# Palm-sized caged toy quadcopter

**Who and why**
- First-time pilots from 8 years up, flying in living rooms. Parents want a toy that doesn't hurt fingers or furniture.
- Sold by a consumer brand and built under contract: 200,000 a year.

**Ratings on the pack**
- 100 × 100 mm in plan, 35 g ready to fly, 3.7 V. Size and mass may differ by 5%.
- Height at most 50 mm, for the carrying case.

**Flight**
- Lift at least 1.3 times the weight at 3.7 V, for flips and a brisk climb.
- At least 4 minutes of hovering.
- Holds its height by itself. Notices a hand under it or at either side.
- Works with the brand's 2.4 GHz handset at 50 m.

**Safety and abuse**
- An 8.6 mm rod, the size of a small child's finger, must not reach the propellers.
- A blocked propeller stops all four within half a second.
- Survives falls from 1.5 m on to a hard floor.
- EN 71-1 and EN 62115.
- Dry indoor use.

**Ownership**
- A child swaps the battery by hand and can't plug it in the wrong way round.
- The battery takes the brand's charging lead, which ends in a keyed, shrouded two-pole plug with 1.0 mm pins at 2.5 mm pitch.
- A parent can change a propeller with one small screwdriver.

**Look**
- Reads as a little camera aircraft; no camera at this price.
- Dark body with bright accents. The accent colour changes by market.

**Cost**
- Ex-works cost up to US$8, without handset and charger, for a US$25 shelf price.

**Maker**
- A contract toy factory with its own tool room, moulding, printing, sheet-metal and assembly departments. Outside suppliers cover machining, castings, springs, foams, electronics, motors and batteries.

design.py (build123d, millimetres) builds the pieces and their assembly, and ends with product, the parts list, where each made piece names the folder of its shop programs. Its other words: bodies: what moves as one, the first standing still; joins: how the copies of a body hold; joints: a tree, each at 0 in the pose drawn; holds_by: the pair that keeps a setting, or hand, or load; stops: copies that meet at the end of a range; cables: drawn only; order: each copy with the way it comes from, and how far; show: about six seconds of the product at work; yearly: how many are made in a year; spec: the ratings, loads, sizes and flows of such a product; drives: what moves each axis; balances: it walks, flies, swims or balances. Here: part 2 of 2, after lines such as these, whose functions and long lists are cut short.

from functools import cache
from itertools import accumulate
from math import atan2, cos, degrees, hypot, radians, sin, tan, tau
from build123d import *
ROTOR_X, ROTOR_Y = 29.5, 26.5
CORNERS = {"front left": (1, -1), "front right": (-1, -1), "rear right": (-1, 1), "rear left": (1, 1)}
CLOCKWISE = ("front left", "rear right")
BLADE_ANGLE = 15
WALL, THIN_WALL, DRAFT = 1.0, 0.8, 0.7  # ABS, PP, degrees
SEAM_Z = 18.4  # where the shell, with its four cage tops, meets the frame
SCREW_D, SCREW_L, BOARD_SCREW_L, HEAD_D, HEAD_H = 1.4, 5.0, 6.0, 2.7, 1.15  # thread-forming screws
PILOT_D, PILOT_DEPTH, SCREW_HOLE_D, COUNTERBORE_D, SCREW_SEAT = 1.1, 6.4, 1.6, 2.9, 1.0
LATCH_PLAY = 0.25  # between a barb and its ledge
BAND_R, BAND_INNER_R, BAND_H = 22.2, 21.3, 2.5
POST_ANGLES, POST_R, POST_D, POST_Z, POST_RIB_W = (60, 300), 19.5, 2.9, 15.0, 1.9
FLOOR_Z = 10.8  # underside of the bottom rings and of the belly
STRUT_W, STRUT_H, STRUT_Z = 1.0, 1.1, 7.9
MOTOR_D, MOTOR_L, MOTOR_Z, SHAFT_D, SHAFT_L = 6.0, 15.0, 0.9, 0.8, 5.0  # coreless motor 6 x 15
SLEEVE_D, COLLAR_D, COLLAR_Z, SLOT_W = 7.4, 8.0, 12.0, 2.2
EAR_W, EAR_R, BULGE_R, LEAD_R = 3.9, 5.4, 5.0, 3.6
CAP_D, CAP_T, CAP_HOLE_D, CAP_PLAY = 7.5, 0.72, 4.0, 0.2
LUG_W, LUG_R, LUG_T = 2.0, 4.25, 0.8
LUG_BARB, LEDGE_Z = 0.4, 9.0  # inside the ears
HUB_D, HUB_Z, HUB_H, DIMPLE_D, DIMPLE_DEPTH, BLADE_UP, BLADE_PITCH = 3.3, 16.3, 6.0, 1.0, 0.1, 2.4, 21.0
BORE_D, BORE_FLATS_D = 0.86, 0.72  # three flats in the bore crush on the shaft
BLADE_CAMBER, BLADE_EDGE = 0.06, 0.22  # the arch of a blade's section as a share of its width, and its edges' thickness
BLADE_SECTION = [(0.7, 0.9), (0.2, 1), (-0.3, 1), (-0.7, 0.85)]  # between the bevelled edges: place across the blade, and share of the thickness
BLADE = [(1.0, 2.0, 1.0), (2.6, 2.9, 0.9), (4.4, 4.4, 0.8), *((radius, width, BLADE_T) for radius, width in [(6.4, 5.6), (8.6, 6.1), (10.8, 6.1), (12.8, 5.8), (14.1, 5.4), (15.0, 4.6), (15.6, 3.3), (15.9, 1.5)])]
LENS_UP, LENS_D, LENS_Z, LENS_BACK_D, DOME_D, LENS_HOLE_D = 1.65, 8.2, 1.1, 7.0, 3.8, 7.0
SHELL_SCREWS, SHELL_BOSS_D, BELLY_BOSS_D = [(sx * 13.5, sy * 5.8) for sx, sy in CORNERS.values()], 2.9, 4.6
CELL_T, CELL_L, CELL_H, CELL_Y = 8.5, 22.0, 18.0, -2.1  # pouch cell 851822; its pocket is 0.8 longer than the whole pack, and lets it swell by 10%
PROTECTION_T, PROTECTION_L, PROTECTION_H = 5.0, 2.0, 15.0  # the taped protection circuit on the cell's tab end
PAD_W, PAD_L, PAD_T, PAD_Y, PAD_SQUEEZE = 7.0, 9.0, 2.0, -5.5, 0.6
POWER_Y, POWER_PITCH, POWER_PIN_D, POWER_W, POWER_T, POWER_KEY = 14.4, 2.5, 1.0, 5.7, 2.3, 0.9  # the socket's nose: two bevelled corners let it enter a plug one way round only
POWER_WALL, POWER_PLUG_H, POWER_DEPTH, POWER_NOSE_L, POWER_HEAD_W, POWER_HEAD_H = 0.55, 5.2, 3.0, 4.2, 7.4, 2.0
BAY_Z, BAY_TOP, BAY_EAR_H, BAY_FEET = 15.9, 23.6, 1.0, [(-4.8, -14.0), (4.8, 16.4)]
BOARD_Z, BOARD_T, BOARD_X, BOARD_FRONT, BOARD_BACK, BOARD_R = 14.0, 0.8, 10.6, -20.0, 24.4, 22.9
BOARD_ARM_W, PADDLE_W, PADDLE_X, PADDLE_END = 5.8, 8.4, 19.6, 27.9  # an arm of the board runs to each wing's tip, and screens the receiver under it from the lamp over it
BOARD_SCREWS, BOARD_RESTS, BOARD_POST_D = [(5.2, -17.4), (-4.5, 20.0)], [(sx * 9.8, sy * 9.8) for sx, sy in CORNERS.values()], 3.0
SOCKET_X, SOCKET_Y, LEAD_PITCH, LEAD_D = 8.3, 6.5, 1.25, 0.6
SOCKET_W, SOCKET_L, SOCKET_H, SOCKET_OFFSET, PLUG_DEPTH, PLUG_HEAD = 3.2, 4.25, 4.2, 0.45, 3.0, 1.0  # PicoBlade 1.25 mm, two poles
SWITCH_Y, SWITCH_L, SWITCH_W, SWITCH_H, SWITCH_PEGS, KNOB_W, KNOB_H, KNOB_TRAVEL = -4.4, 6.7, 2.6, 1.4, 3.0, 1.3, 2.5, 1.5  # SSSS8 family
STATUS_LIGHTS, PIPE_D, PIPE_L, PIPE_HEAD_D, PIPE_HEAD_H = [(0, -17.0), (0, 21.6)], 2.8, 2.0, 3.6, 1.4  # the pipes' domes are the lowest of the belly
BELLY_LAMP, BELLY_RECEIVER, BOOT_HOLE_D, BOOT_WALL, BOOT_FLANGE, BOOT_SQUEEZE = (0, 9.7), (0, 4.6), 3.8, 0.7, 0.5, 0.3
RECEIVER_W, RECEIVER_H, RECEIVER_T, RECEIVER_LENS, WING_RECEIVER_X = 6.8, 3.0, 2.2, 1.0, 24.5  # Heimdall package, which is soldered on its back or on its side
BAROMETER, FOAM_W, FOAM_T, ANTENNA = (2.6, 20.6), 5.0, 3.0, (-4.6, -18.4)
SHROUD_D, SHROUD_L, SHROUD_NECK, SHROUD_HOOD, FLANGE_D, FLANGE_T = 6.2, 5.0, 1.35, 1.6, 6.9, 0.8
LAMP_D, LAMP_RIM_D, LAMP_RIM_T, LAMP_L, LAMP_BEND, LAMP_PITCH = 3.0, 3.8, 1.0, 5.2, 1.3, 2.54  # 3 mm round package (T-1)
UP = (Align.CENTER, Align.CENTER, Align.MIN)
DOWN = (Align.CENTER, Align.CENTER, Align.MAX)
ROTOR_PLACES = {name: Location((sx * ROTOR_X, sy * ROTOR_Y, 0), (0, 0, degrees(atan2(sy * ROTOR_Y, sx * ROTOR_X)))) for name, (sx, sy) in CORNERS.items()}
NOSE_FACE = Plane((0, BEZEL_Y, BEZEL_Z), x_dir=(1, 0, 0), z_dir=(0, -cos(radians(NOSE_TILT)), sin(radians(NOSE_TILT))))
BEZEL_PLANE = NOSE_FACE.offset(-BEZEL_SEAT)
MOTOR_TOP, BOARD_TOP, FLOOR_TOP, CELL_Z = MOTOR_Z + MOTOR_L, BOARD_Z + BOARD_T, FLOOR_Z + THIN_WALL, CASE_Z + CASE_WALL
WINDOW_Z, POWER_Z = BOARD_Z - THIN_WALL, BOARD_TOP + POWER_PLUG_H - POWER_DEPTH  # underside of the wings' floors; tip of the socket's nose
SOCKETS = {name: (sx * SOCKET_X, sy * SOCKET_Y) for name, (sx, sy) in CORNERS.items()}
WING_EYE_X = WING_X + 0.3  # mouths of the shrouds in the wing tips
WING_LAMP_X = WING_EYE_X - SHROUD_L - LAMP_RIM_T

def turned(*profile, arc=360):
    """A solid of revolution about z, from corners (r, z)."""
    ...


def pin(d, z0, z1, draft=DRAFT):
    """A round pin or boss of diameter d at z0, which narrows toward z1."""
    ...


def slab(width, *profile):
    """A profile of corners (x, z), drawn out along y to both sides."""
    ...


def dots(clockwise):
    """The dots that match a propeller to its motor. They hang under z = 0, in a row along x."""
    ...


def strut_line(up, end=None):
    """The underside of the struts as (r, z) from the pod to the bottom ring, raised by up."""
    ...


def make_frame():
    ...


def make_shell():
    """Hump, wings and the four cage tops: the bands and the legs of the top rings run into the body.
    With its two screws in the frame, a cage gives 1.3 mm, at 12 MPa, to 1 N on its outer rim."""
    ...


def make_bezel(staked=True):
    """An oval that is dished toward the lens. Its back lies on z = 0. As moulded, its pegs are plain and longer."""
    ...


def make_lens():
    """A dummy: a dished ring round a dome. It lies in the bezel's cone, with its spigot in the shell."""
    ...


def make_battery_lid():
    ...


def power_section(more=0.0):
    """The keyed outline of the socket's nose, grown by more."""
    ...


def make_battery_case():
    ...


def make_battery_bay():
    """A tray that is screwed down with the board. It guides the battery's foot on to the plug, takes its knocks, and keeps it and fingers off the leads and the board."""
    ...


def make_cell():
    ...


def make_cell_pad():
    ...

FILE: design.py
def make_power_socket():
    """The battery's half of the connector, which also takes the charging lead: a keyed nose under a wider head. Its tip lies on z = 0."""
    with BuildPart() as socket:
        extrude(power_section(), amount=POWER_NOSE_L)
        chamfer(socket.edges().group_by(Axis.Z)[0], 0.25)
        with Locations((0, 0, POWER_NOSE_L)):
            Box(POWER_HEAD_W, POWER_T, POWER_HEAD_H, align=UP)
        with GridLocations(POWER_PITCH, 0, 2, 1):
            Cylinder(POWER_PIN_D / 2 - 0.01, POWER_NOSE_L, align=UP, mode=Mode.SUBTRACT)
            Cone(POWER_PIN_D / 2 + 0.2, POWER_PIN_D / 2 - 0.01, 0.3, align=UP, mode=Mode.SUBTRACT)
    return socket.part


def make_power_plug():
    """The board's half: two pins, sunk in a keyed shroud that leads the nose on to them."""
    r = POWER_PIN_D / 2
    with BuildPart() as plug:
        extrude(power_section(POWER_WALL), amount=POWER_PLUG_H)
        extrude(Pos(0, 0, POWER_PLUG_H) * power_section(0.05), amount=-POWER_DEPTH - 0.2, mode=Mode.SUBTRACT)
        extrude(Pos(0, 0, POWER_PLUG_H) * power_section(0.3), amount=-0.3, taper=42, mode=Mode.SUBTRACT)
        with GridLocations(POWER_PITCH, 0, 2, 1):
            add(turned((0, -1.8), (r, -1.8), (r, POWER_PLUG_H - 0.9), (r - 0.25, POWER_PLUG_H - 0.6), (0, POWER_PLUG_H - 0.6)))
    return plug.part


# ---------------------------------------------------------------- rotors


def make_motor_stator():
    """Can, tubular magnet round the bronze bush, and brush cap with its two tags. Its inside is."""
    r, bore = MOTOR_D / 2, SHAFT_D / 2 + 0.02
    with BuildPart() as stator:
        add(turned((0, 0), (r - 0.2, 0), (r, 0.2), (r, MOTOR_L - 0.3), (r - 0.3, MOTOR_L), (bore, MOTOR_L), (bore, 3.7), (1.9, 3.7), (1.9, MOTOR_L - 0.8), (r - 0.3, MOTOR_L - 0.8), (r - 0.3, 2.2), (bore, 2.2), (bore, 0.9), (0, 0.9)))
        with Locations(*[(0.3 - LEAD_R, side * (LEAD_D / 2 + 0.05), 0.3) for side in (1, -1)]):
            Box(1.2, 0.5, 0.6, align=UP)
    return stator.part


def make_motor_rotor():
    """Shaft, commutator and self-supporting coil."""
    r, tip = SHAFT_D / 2, MOTOR_L + SHAFT_L
    with BuildPart() as rotor:
        add(turned((0, 1.0), (r, 1.0), (r, 2.25), (0.8, 2.25), (0.8, 3.0), (2.55, 3.0), (2.55, MOTOR_L - 1.6), (2.1, MOTOR_L - 1.6), (2.1, 3.6), (r, 3.6), (r, tip - 0.15), (r - 0.15, tip), (0, tip)))
    return rotor.part


def make_motor_cap():
    """It stands on the pod and keeps the motor in; its two lugs catch inside the pod's ears."""
    r, ceiling, inner, barb = MOTOR_D / 2, MOTOR_TOP + CAP_PLAY, LUG_R - LUG_T, LEDGE_Z - LATCH_PLAY
    root = [(inner, COLLAR_Z), (r, COLLAR_Z), (r, COLLAR_Z + 0.9), (LUG_R - 0.3, COLLAR_Z + 0.9), (LUG_R - 0.04, COLLAR_Z + 0.6)]
    hook = [(LUG_R, barb), (LUG_R + LUG_BARB, barb), (LUG_R + LUG_BARB, barb - 0.2), (LUG_R - 0.05, STRUT_Z), (inner + 0.15, STRUT_Z), (inner + 0.03, barb)]
    with BuildPart() as cap:
        add(pin(CAP_D + 0.1, COLLAR_Z, ceiling + CAP_T))
        fillet(cap.edges().group_by(Axis.Z)[-1], 0.4)
        for angle in (90, 270):
            add(slab(LUG_W, *root, *hook).rotate(Axis.Z, angle))
        add(turned((0, COLLAR_Z), (r + 0.3, COLLAR_Z), (r + 0.08, COLLAR_Z + 0.3), (r + 0.04, ceiling), (CAP_HOLE_D / 2, ceiling), (CAP_HOLE_D / 2 + 0.15, ceiling + CAP_T), (0, ceiling + CAP_T)), mode=Mode.SUBTRACT)
    return cap.part


def blade_slope(radius):
    return min(BLADE_PITCH / (tau * radius), 0.55)


def camber_point(hand, radius, width, share, up=0.0):
    """A point (y, z) above the arched middle line of a blade's section; share runs from -1 at the trailing edge to 1 at the leading one."""
    return hand * share * width / 2, BLADE_UP + blade_slope(radius) * share * width / 2 + BLADE_CAMBER * width * (1 - share**2) + up


def propeller(hand):
    """Two thin, arched and twisted blades on a bullet hub. Seen from above it turns anticlockwise with hand 1, and clockwise with -1."""
    with BuildPart() as blade:
        for radius, width, thickness in BLADE:
            shares = [(1, BLADE_EDGE), *((share, part * thickness) for share, part in BLADE_SECTION), (-1, BLADE_EDGE)]
            upper, lower = ([camber_point(hand, radius, width, share, way * t / 2) for share, t in shares] for way in (1, -1))
            with BuildSketch(Plane.YZ.offset(radius)):
                with BuildLine():
                    Spline(*upper)
                    Line(upper[-1], lower[-1])
                    Spline(*reversed(lower))
                    Line(lower[0], upper[0])
                make_face()
        loft()
    with BuildPart() as prop:
        with BuildSketch(Plane.XZ) as hub:
            Polygon((0, 0), (HUB_D / 2 - 0.2, 0), (HUB_D / 2, BLADE_UP), (HUB_D / 2 - 0.08, HUB_H), (0, HUB_H), align=None)
            fillet(hub.vertices().group_by(Axis.Y)[-1].sort_by(Axis.X)[-1], 1.0)
        revolve(axis=Axis.Z)
        with PolarLocations(0, 2):
            add(blade.part)
        radius, width, thickness = BLADE[3]
        with PolarLocations(0, 2), Locations((radius, *camber_point(hand, radius, width, 0, -thickness / 2))):
            add(dots(hand < 0).rotate(Axis.X, hand * degrees(atan2(blade_slope(radius), 1))))
        add(pin(DIMPLE_D, HUB_H, HUB_H - DIMPLE_DEPTH, 45), mode=Mode.SUBTRACT)
        with BuildSketch():  # the shaft bottoms in the bore, which sets the hub's gap above the motor
            Circle(BORE_D / 2)
            RegularPolygon(BORE_FLATS_D / 2, 3, major_radius=False, mode=Mode.INTERSECT)
        extrude(amount=MOTOR_TOP + SHAFT_L - HUB_Z, mode=Mode.SUBTRACT)
        Cone(BORE_D / 2 + 0.15, BORE_FLATS_D / 2 - 0.05, 0.4, align=UP, mode=Mode.SUBTRACT)
    return prop.part


def make_propeller_a():
    return propeller(-1)


def make_propeller_b():
    return propeller(1)


# ---------------------------------------------------------------- board and what hangs on it


def board_outline():
    with BuildSketch() as outline:
        with Locations((0, (BOARD_FRONT + BOARD_BACK) / 2)):
            Rectangle(2 * BOARD_X, BOARD_BACK - BOARD_FRONT)
        with Locations(*[(sx * ROTOR_X, sy * ROTOR_Y) for sx, sy in CORNERS.values()]):
            Circle(BOARD_R, mode=Mode.SUBTRACT)
        fillet(outline.vertices(), 2.0)
        Rectangle(2 * PADDLE_END, BOARD_ARM_W)
        with GridLocations(PADDLE_X + PADDLE_END, 0, 2, 1):
            Rectangle(PADDLE_END - PADDLE_X, PADDLE_W)
        fillet(outline.vertices().filter_by(lambda v: abs(v.Y) < PADDLE_W), 0.6)
    return outline.sketch


def make_board():
    with BuildPart() as board:
        with BuildSketch():
            add(board_outline())
            with Locations(*BOARD_SCREWS):
                Circle(SCREW_HOLE_D / 2, mode=Mode.SUBTRACT)
            with Locations(*SOCKETS.values()), GridLocations(0, LEAD_PITCH, 1, 2):
                Circle(0.25, mode=Mode.SUBTRACT)
            with GridLocations(2 * (WING_LAMP_X - LAMP_BEND), LAMP_PITCH, 2, 2):
                Circle(0.45, mode=Mode.SUBTRACT)
            with Locations((0, SWITCH_Y)), GridLocations(SWITCH_PEGS, 0, 2, 1):
                Circle(0.45, mode=Mode.SUBTRACT)
            with Locations((0, POWER_Y)), GridLocations(POWER_PITCH, 0, 2, 1):
                Circle(POWER_PIN_D / 2 + 0.1, mode=Mode.SUBTRACT)
            with Locations(ANTENNA):
                Circle(0.35, mode=Mode.SUBTRACT)
        extrude(amount=BOARD_T)
    return board.part


def plug_section(more=0.0):
    """The part of a plug that enters its socket, with the key that sets its way round."""
    with BuildSketch() as section:
        Rectangle(SOCKET_W - 1.2 + 2 * more, SOCKET_L - 0.9 + 2 * more)
        Rectangle(SOCKET_W / 2 - 0.25, 1.2, align=(Align.MIN, Align.CENTER))
    return section.sketch


def make_lead_socket():
    with BuildPart() as socket:
        with Locations((SOCKET_OFFSET, 0)):
            Box(SOCKET_W, SOCKET_L, SOCKET_H, align=UP)
        extrude(Pos(SOCKET_OFFSET, 0, SOCKET_H) * plug_section(), amount=-PLUG_DEPTH, mode=Mode.SUBTRACT)
        with GridLocations(0, LEAD_PITCH, 1, 2):
            Cylinder(0.17, 1.8, align=DOWN)
    return socket.part


def make_lead_plug():
    with BuildPart() as plug:
        extrude(plug_section(0.01), amount=-PLUG_DEPTH)
        chamfer(plug.edges().group_by(Axis.Z)[0], 0.15)
        Box(SOCKET_W - 0.4, SOCKET_L, PLUG_HEAD, align=UP)
    return plug.part


def make_switch():
    """It hangs under z = 0 on two locating pegs. The ends of its slot stop the knob."""
    with BuildPart() as switch:
        Box(SWITCH_L, SWITCH_W, SWITCH_H, align=DOWN)
        with GridLocations(SWITCH_PEGS, 0, 2, 1):
            Cylinder(0.375, 0.5, align=UP)
        with Locations((0, 0, -0.4)):
            Box(KNOB_W + KNOB_TRAVEL, KNOB_W + 0.06, SWITCH_H, align=DOWN, mode=Mode.SUBTRACT)
            Box(SWITCH_L - 0.8, KNOB_W + 0.66, 0.66, align=DOWN, mode=Mode.SUBTRACT)
    return switch.part


def make_switch_knob():
    """The knob on its slider, which runs inside the switch."""
    with BuildPart() as knob:
        with Locations((0, 0, -0.43)):
            Box(3.6, KNOB_W + 0.6, 0.6, align=DOWN)
            Box(KNOB_W, KNOB_W, SWITCH_H + KNOB_H - 0.43, align=DOWN)
    return knob.part


def make_light_pipe():
    """A shank over a frosted dome, which hangs below z = 0 and is seen from all sides."""
    with BuildPart() as pipe:  # the shank is drawn without its crush ribs
        with BuildSketch(Plane.XZ):
            with BuildLine():
                Polyline((0, -PIPE_HEAD_H), (0, PIPE_L), (PIPE_D / 2 - 0.2, PIPE_L), (PIPE_D / 2, PIPE_L - 0.3), (PIPE_D / 2, 0), (PIPE_HEAD_D / 2, 0))
                TangentArc((0, -PIPE_HEAD_H), (PIPE_HEAD_D / 2, 0), tangent=(1, 0))
            make_face()
        revolve(axis=Axis.Z)
    return pipe.part


def make_shroud():
    """A black rubber tube that hoods a wing lamp from its tip to behind its rim. Its mouth lies on z = 0, and its flange behind the wing's tip."""
    r, grip, rim, back, end = SHROUD_D / 2, LAMP_D / 2 - 0.1, LAMP_RIM_D / 2, SHROUD_NECK + FLANGE_T, SHROUD_L + SHROUD_HOOD
    outside = [(r - 0.2, 0), (r - 0.04, 0.25), (r, SHROUD_NECK), (FLANGE_D / 2, SHROUD_NECK), (FLANGE_D / 2, back), (rim + 0.85, back + 0.4), (rim + 0.75, end)]
    with BuildPart() as shroud:
        with BuildSketch(Plane.XZ):
            Polygon((r - 0.85, 0), *outside, (rim + 0.1, end), (rim + 0.02, SHROUD_L), (grip + 0.3, SHROUD_L), (grip, SHROUD_L - 0.3), (grip, SHROUD_L - 2.2), align=None)
        revolve(axis=Axis.Z)
    return shroud.part


def boot_plan(more=0.0):
    """The two cells of the eye boot, grown by more."""
    with BuildSketch() as plan:
        with Locations(BELLY_RECEIVER):
            RectangleRounded(RECEIVER_W + 0.5 + 2 * more, RECEIVER_H + 0.9 + 2 * more, 0.4 + more)
        with Locations(BELLY_LAMP):
            Circle(BOOT_HOLE_D / 2 + more)
    return plan.sketch


def make_eye_boot():
    """Black rubber, with one cell for the belly's lamp and one for its receiver. It is squeezed between the floor and the board,
    so that no light passes from one to the other, and it ends flush with the belly."""
    with BuildPart() as boot:
        extrude(Pos(0, 0, FLOOR_Z) * boot_plan(BOOT_WALL), amount=BOARD_Z + BOOT_SQUEEZE - FLOOR_Z)
        extrude(Pos(0, 0, FLOOR_TOP) * boot_plan(BOOT_WALL + BOOT_FLANGE), amount=THIN_WALL)
        extrude(boot_plan(), amount=BOARD_TOP, mode=Mode.SUBTRACT)
    return boot.part


def make_lamp():
    """The 3 mm round package. It looks along +x from the origin, and its legs are bent down into the board."""
    with BuildPart() as lamp:
        with BuildSketch(Plane.YZ):
            Circle(LAMP_D / 2)
        extrude(amount=LAMP_L)
        fillet(lamp.edges().group_by(Axis.X)[-1], LAMP_D / 2 - 0.1)
        with BuildSketch(Plane.YZ):
            Circle(LAMP_RIM_D / 2)
        extrude(amount=LAMP_RIM_T)
        with GridLocations(0, LAMP_PITCH, 1, 2):
            Box(LAMP_BEND, 0.45, 0.45, align=(Align.MAX, Align.CENTER, Align.CENTER))
            with Locations((-LAMP_BEND, 0, 0.225)):
                Box(0.45, 0.45, SEAM_Z - BOARD_Z + 0.8, align=DOWN)
    return lamp.part


def make_receiver():
    """A shielded block with two lenses. It looks down from z = 0."""
    with BuildPart() as receiver:
        Box(RECEIVER_W, RECEIVER_H, RECEIVER_T, align=DOWN)
        with GridLocations(RECEIVER_W / 2, 0, 2, 1), Locations((0, 0, 1.3 - RECEIVER_T - RECEIVER_LENS)):
            Sphere(1.3)
    return receiver.part


def make_antenna():
    """A quarter wave of wire, bent to stand behind the nose. It enters the board at the origin."""
    with BuildPart() as antenna:
        with BuildLine() as path:
            FilletPolyline((0, 0, -1.4), (0, 0, 5), (0.6, 1.7, 9), (0.6, 1.7, 16), (6.6, 1.7, 16), (6.6, 1.7, 7), radius=2)
        with BuildSketch(Plane.XY.offset(-1.4)):
            Circle(0.25)
        sweep(path=path.line)
    return antenna.part


def make_barometer_foam():
    with BuildPart() as foam:
        with BuildSketch():
            RectangleRounded(FOAM_W, FOAM_W, 1)
        extrude(amount=FOAM_T)
    return foam.part


def make_screw(length):
    with BuildPart() as screw:
        add(turned((0, -length), (0.15, -length), (SCREW_D / 2, 1.1 - length), (SCREW_D / 2, 0), (HEAD_D / 2, 0), (HEAD_D / 2, 0.65), (HEAD_D / 2 - 0.4, HEAD_H), (0, HEAD_H)))
        with Locations((0, 0, HEAD_H)), PolarLocations(0, 2, 0, 180):
            Box(1.5, 0.35, 0.6, align=DOWN, mode=Mode.SUBTRACT)
    return screw.part


# ---------------------------------------------------------------- leads


def lead(colour, way, d=LEAD_D):
    """A wire through points, each with its heading."""
    return {"d": d, "finish": f"{colour} plastic", "through": [["frame", [round(v, 2) for v in at], [round(v, 3) for v in Vector(heading).normalized()]] for at, heading in way]}

def motor_lead(name, pole, colour):
    """Up the pod's bulge, along the groove of the arm, through the belly's notch and over into the plug. The pole is 1 for plus and -1 for minus."""
    side = pole if name in CLOCKWISE else -pole  # an anticlockwise motor has plus on its other tag, so its leads cross before the plug
    place, y, bend = ROTOR_PLACES[name], side * (LEAD_D / 2 + 0.05), 2.0
    up = THIN_WALL + LEAD_D / 2 + 0.1
    _, (knee, low), (ring, high), _ = strut_line(up)
    rise, plug_top = BAND_R + bend + 0.1, BOARD_TOP + SOCKET_H + PLUG_HEAD
    local = [(LEAD_R, MOTOR_Z + 0.9, 0, 1), (LEAD_R, low - bend, 0, 1), (LEAD_R + bend, low, 1, 0), (knee - 1, low, 1, 0), ((knee + ring) / 2, (low + high) / 2 + 0.1, ring - knee, high - low), (ring + 0.8, high + 0.1, 1, 0), (rise - bend, high + 0.1, 1, 0), (rise, high + 0.1 + bend, 0, 1), (rise, plug_top, 0, 1)]
    way = [((place * Pos(-r, y, z)).position, (place * Pos(-out, 0, lift)).position - place.position) for r, z, out, lift in local]
    start, (sx, sy) = way[-1][0], CORNERS[name]
    end = Vector(*SOCKETS[name], plug_top) + Vector(0, pole * sx * LEAD_PITCH / 2)
    arch = (end - start).length / 2 + (LEAD_D / 2 if side > pole else 0)
    return lead(colour, [*way, ((start + end) / 2 + Vector(0, 0, arch), end - start), (end, (0, 0, -1))])


def cell_lead(side, colour):
    x, end = side * POWER_PITCH / 2, CELL_Y + CELL_L / 2 + PROTECTION_L
    return lead(colour, [((x, end, CELL_Z + CELL_H - 5), (0, 1, -0.6)), ((x, POWER_Y, POWER_Z + POWER_NOSE_L + POWER_HEAD_H), (0, 0, -1))], 1.0)


if __name__ == "__main__":
    stator, rotor, cap, screw, board_screw = make_motor_stator(), make_motor_rotor(), make_motor_cap(), make_screw(SCREW_L), make_screw(BOARD_SCREW_L)
    shroud, lamp, receiver, pipe = make_shroud(), make_lamp(), make_receiver(), make_light_pipe()
    socket, plug, propeller_a, propeller_b = make_lead_socket(), make_lead_plug(), make_propeller_a(), make_propeller_b()
    hubs = {name: Location((sx * ROTOR_X, sy * ROTOR_Y, HUB_Z), (0, 0, BLADE_ANGLE)) for name, (sx, sy) in CORNERS.items()}
    sockets = [Location((x, y, BOARD_TOP), (0, 0, 0 if x > 0 else 180)) for x, y in SOCKETS.values()]
    wings, from_below, outward = [Rot(0, 0, 0), Rot(0, 0, 180)], Rot(180, 0, 0), Rot(0, -90, 0)
    assembly = Compound(children=[
        make_frame(),  # Frame-1
        make_shell(),  # Shell-1
        BEZEL_PLANE.location * make_bezel(),  # Bezel-1
        BEZEL_PLANE.location * Pos(0, LENS_UP) * make_lens(),  # Lens-1
        *[place * Pos(0, 0, MOTOR_Z) * stator for place in ROTOR_PLACES.values()],  # Motor stator
        *[place * Pos(0, 0, MOTOR_Z) * rotor for place in ROTOR_PLACES.values()],  # Motor rotor
        *[place * cap for place in ROTOR_PLACES.values()],  # Motor cap
        *[hubs[name] * propeller_a for name in CORNERS if name in CLOCKWISE],  # Propeller A
        *[hubs[name] * propeller_b for name in CORNERS if name not in CLOCKWISE],  # Propeller B
        make_battery_lid(),  # Battery lid-1
        make_battery_case(),  # Battery case-1
        make_battery_bay(),  # Battery bay-1
        Pos(0, CELL_Y, CELL_Z) * make_cell(),  # Cell-1
        Pos(0, PAD_Y, CELL_Z + CELL_H) * make_cell_pad(),  # Cell pad-1
        Pos(0, POWER_Y, POWER_Z) * make_power_socket(),  # Power socket-1
        Pos(0, 0, BOARD_Z) * make_board(),  # Flight board-1
        Pos(0, POWER_Y, BOARD_TOP) * make_power_plug(),  # Power plug-1
        Pos(0, SWITCH_Y, BOARD_Z) * make_switch(),  # Power switch-1
        Pos(KNOB_TRAVEL / 2, SWITCH_Y, BOARD_Z) * make_switch_knob(),  # Switch knob-1
        Pos(*ANTENNA, BOARD_TOP) * make_antenna(),  # Antenna-1
        Pos(*BAROMETER, BOARD_TOP) * make_barometer_foam(),  # Barometer foam-1
        *[place * socket for place in sockets],  # Lead socket
        *[place * Pos(SOCKET_OFFSET, 0, SOCKET_H) * plug for place in sockets],  # Lead plug
        *[wing * Pos(WING_EYE_X, 0, SEAM_Z) * outward * shroud for wing in wings],  # Shroud
        *[wing * Pos(WING_LAMP_X, 0, SEAM_Z) * lamp for wing in wings],  # Infrared lamp
        *[wing * Pos(WING_RECEIVER_X, 0, BOARD_Z - RECEIVER_H / 2) * outward * Rot(0, 0, 90) * receiver for wing in wings],  # Infrared receiver
        Pos(*BELLY_RECEIVER, BOARD_Z) * receiver,  # Infrared receiver-3
        make_eye_boot(),  # Eye boot-1
        *[Pos(*at, FLOOR_Z) * pipe for at in STATUS_LIGHTS],  # Light pipe
        *[Pos(*at, BAY_Z + BAY_EAR_H) * board_screw for at in BOARD_SCREWS],  # Board screw
        *[Pos(*at, SEAM_Z - SCREW_SEAT) * from_below * screw for at in SHELL_SCREWS],  # Screw
        *[place * Rot(0, 0, angle) * Pos(POST_R, 0, POST_Z - SCREW_SEAT) * from_below * screw for place in ROTOR_PLACES.values() for angle in POST_ANGLES],  # Screw
    ])


def copies(piece, first, last):
    return [f"{piece}-{k}" for k in range(first, last + 1)]


def made(folder, material, finish, **more):
    return {"folder": folder, "material": material, "finish": finish, **more}


def put(*names, way=(0, 0, 1), travel=45):
    return {"put": list(names), "from": list(way), "travel": travel}


def spin(*turns):
    """Turns of the four rotors, each its own way round."""
    return {name: 360 * n * (-1 if name in CLOCKWISE else 1) for name, n in zip(CORNERS, turns)}


BLACK, BLUE, BELOW = "#303032 plastic", "#1e9cff plastic", (0, 0, -1)
MOTOR = "coreless brushed DC motor 6 x 15, 3.7 V 1.2 A, 19000 rpm a volt, 0.75 ohm, shaft 0.8, with leads: two clockwise (red plus, blue minus) and two anticlockwise (white plus, black minus, on the opposite tags)"
SWITCH = "slide switch, surface mount, SSSS8 family, 6.7 x 2.6, upright knob 2.5, travel 1.5 with detent, 12 V 0.3 A"
PROPELLERS = dict(zip(CORNERS, ("Propeller A-1", "Propeller B-1", "Propeller A-2", "Propeller B-2")))
NUMBERED = list(enumerate(CORNERS, 1))

product = {
    "name": "Mini caged toy quadcopter",
    "yearly": 200000,
    "pieces": {
        "Frame": made("frame", "PP", BLACK),
        "Shell": made("shell", "PP", BLACK),
        "Bezel": made("bezel", "ABS", BLUE, set=True),
        "Lens": made("lens", "ABS", "#101012 plastic"),
        "Motor cap": made("motor_cap", "PP", BLUE),
        "Propeller A": made("propeller_a", "PA6", BLUE),
        "Propeller B": made("propeller_b", "PA6", BLUE),
        "Battery lid": made("battery_lid", "ABS", BLUE),
        "Battery case": made("battery_case", "ABS", BLACK),
        "Battery bay": made("battery_bay", "PP", BLACK),
        "Shroud": made("shroud", "TPE", "black rubber"),
        "Eye boot": made("eye_boot", "TPE", "black rubber"),
        "Cell pad": made("cell_pad", "foam", "grey foam"),
        "Barometer foam": made("barometer_foam", "foam", "grey foam"),
        "Flight board": made("flight_board", "FR4", "black plastic"),
        "Motor stator": {"bought": MOTOR, "material": "steel", "finish": "nickel steel", "grams": 1.5},
        "Motor rotor": {"bought": MOTOR, "material": "steel", "finish": "copper", "grams": 0.35},
        "Cell": {"bought": "lithium polymer pouch cell 851822, 3.7 V 300 mAh 25 C, 24 long with its protection circuit, which reads its thermistor, and leads", "finish": "aluminium", "grams": 7.8},
        "Power socket": {"bought": "polarised battery connector, socket with keyed nose, 2 poles, 2.5 mm pitch, 7 A", "finish": "black plastic", "grams": 0.2},
        "Power plug": {"bought": "polarised battery connector, shrouded header, 2 poles, 2.5 mm pitch, 1.0 round pins, 7 A", "finish": "black plastic", "grams": 0.2},
        "Power switch": {"bought": SWITCH, "finish": "black plastic", "grams": 0.08},
        "Switch knob": {"bought": SWITCH, "finish": "black plastic", "grams": 0.02},
        "Light pipe": {"bought": "press-fit light pipe, 2.8 shank, frosted dome 3.6", "material": "PC", "finish": "clear", "grams": 0.025},
        "Lead socket": {"bought": "PicoBlade 53047 header, 2 poles, 1.25 mm pitch, 1.5 A", "finish": "ivory plastic", "grams": 0.06},
        "Lead plug": {"bought": "PicoBlade 51021 plug, 2 poles, 1.25 mm pitch, 1.5 A, crimped on its leads", "finish": "white plastic", "grams": 0.04},
        "Infrared lamp": {"bought": "infrared LED, 3 mm round, legs formed at a right angle, 940 nm, 1.3 V 20 mA 0.03 W", "finish": "#202430 plastic", "grams": 0.12},
        "Infrared receiver": {"bought": "infrared receiver module TSOP75338, 38 kHz, surface mount, 940 nm, 3 V 0.5 mA", "finish": "black plastic", "grams": 0.1},
        "Antenna": {"bought": "antenna wire for 2.4 GHz, solid copper 0.5, 31 long", "material": "copper", "finish": "white plastic", "grams": 0.05},
        "Screw": {"bought": "TAPPING 1.4x5"},
        "Board screw": {"bought": "TAPPING 1.4x6"},
    },
    "bodies": {"frame": ["Frame-1"], "knob": ["Switch knob-1"], **{f"{name} rotor": [f"Motor rotor-{k}", PROPELLERS[name]] for k, name in NUMBERED}},
    "joins": [
        *[[f"Motor stator-{k}", "Frame-1", "press"] for k, _ in NUMBERED],
        *[[f"Motor cap-{k}", "Frame-1", "snap"] for k, _ in NUMBERED],
        *[[PROPELLERS[name], f"Motor rotor-{k}", "press"] for k, name in NUMBERED],
        ["Bezel-1", "Shell-1", "stake"],
        ["Lens-1", "Bezel-1", "glue"],
        ["Power socket-1", "Power plug-1", "press"],  # sprung contacts grip the pins, and let go when the battery is pulled
        ["Battery lid-1", "Shell-1", "snap"],  # a pinch on its flaps frees the battery, which lifts out for charging; it has no joint
        ["Battery lid-1", "Battery case-1", "glue"],
        ["Cell-1", "Battery case-1", "glue"],  # by double-sided tape
        ["Cell pad-1", "Cell-1", "glue"],  # the pad is self-adhesive
        ["Barometer foam-1", "Flight board-1", "glue"],  # it is stuck by its rim only, and bulges over the sensor
        *[[part, "Flight board-1", "solder"] for part in ["Power plug-1", "Power switch-1", "Antenna-1", *copies("Infrared lamp", 1, 2), *copies("Infrared receiver", 1, 3), *copies("Lead socket", 1, 4)]],
        *[[f"Lead plug-{k}", f"Lead socket-{k}", "press"] for k, _ in NUMBERED],  # a friction lock that pulls apart by hand
        *[[f"Infrared lamp-{k}", f"Shroud-{k}", "press"] for k in (1, 2)],
        *[[pipe, "Frame-1", "press"] for pipe in copies("Light pipe", 1, 2)],
    ],
    "joints": [
        *[{"name": name, "type": "hinge", "on": "frame", "moves": f"{name} rotor", "at": [sx * ROTOR_X, sy * ROTOR_Y, MOTOR_TOP], "axis": [0, 0, 1]} for name, (sx, sy) in CORNERS.items()],
        {"name": "power", "type": "slide", "on": "frame", "moves": "knob", "at": [0, SWITCH_Y, BOARD_Z - SWITCH_H], "axis": [1, 0, 0], "range": [-KNOB_TRAVEL, 0], "holds_by": ["Switch knob-1", "Power switch-1"]},  # on at 0
    ],
    "stops": [{"joint": "power", "at": at, "between": ["Switch knob-1", "Power switch-1"]} for at in (-KNOB_TRAVEL, 0)],
    # With 12% lost in its cage, not counting the lower middle ring, a rotor lifts its 8.8 g at 36,000 rpm with 0.32 mN m and 0.7 A. The cell and its leads drop 0.15 V an amp.
    # Full throttle gives 12.8 g at 43,500 rpm with 0.47 mN m and 1.0 A on 3.7 V (1.44 times the weight) and 11.3 g on 3.4 V.
    # A full cell would give 15.5 g, but the controller holds the motors' mean voltage to 3.1 V, as at full throttle on 3.7 V.
    "drives": [{"joint": name, "by": [f"Motor stator-{k}", f"Motor rotor-{k}"], "rated": 0.00035, "peak": 0.0005, "speed": 55000 * 6} for k, name in NUMBERED],
    "balances": True,  # it flies; without power it stands on its four pods
    # Rails: VBAT, 3.7 V from the cell through its protection circuit, the cell's leads and the keyed 7 A plug, 4 A at full throttle (4.8 A on a full cell if the motors' voltage weren't held to 3.1 V);
    #   behind the power switch, 60 mA in all: the white light, and the 3.0 V regulator for controller, sensors, radio and red light.
    #   The controller reads the cell through a divider: the lights blink below 3.5 V (as at rest), and it lands at 3.4 V.
    # Motors: 1.2 A each at most, between VBAT and a low-side MOSFET (5.7 A) with a flyback diode, by two leads and a 1.5 A plug.
    #   All four plugs have plus (red or white) on pin 1; the motors of the two diagonals take it on opposite tags, and so turn opposite ways.
    #   A shunt under each MOSFET tells the controller the current: a stalled motor draws 3.8 A, and over 2 A for 0.2 s stops all four.
    # Infrared: one lamp and one receiver look out of each wing tip and out of the belly, all on the board. Each lamp takes 20 mA from VBAT
    #   through a resistor and a MOSFET of its own, and each receiver has its own input. In the wings the board lies between the two.
    # The barometer and inertial sensor sit on the board. There are no brakes or encoders.
    # Stop: the power switch takes the supply from the controller, and the pull-down resistors then hold all the MOSFETs off.
    "cables": [
        *[motor_lead(name, pole, colour) for name in CORNERS for pole, colour in zip((1, -1), ("red", "blue") if name in CLOCKWISE else ("white", "black"))],
        cell_lead(1, "red"),
        cell_lead(-1, "black"),
    ],
    "order": [
        {"put": ["Frame-1"]},
        put(*copies("Light pipe", 1, 2), way=BELOW, travel=10),
        *[put(f"Motor stator-{k}", f"Motor rotor-{k}", travel=25) for k, _ in NUMBERED],
        put(*copies("Motor cap", 1, 4), travel=20),
        put("Eye boot-1", travel=15),
        {"group": "board", "steps": [
            {"put": ["Flight board-1"]},
            put("Power switch-1", "Switch knob-1", way=BELOW, travel=10),
            put(*copies("Infrared receiver", 1, 3), way=BELOW, travel=10),
            put("Power plug-1", "Antenna-1", *copies("Infrared lamp", 1, 2), *copies("Lead socket", 1, 4), travel=10),
            put("Barometer foam-1", travel=10),
            *[put(f"Shroud-{k}", way=(sx, 0, 0), travel=10) for k, sx in ((1, 1), (2, -1))],
        ]},
        put("@board", travel=25),
        put("Battery bay-1", travel=25),
        put(*copies("Board screw", 1, 2), travel=15),
        put(*copies("Lead plug", 1, 4), travel=10),
        put(*PROPELLERS.values(), travel=15),
        {"group": "canopy", "steps": [{"put": ["Shell-1"]}, put("Bezel-1", way=NOSE_FACE.z_dir, travel=10), put("Lens-1", way=NOSE_FACE.z_dir, travel=10)]},
        put("@canopy", travel=30),
        put(*copies("Screw", 1, 12), way=BELOW, travel=25),
        {"group": "battery", "steps": [{"put": ["Battery case-1"]}, put("Power socket-1", travel=20), put("Cell-1", travel=20), put("Cell pad-1", travel=10), put("Battery lid-1", travel=25)]},
        put("@battery", travel=30),
    ],
    "show": [
        {"move": spin(1, 1, 1, 1), "seconds": 1.2},
        {"move": spin(5, 5, 5, 5), "seconds": 1.6, "steady": True},
        {"move": spin(8, 8, 10, 10), "seconds": 1.6, "steady": True},
        {"move": spin(13, 11, 15, 13), "seconds": 1.6, "steady": True},
        {"move": spin(14, 12, 16, 14), "seconds": 0.6},
        {"move": {"power": -KNOB_TRAVEL}, "seconds": 0.3},
    ],
    "spec": {"size": [100, 100, None], "grams": 35, "volts": 3.7},
}
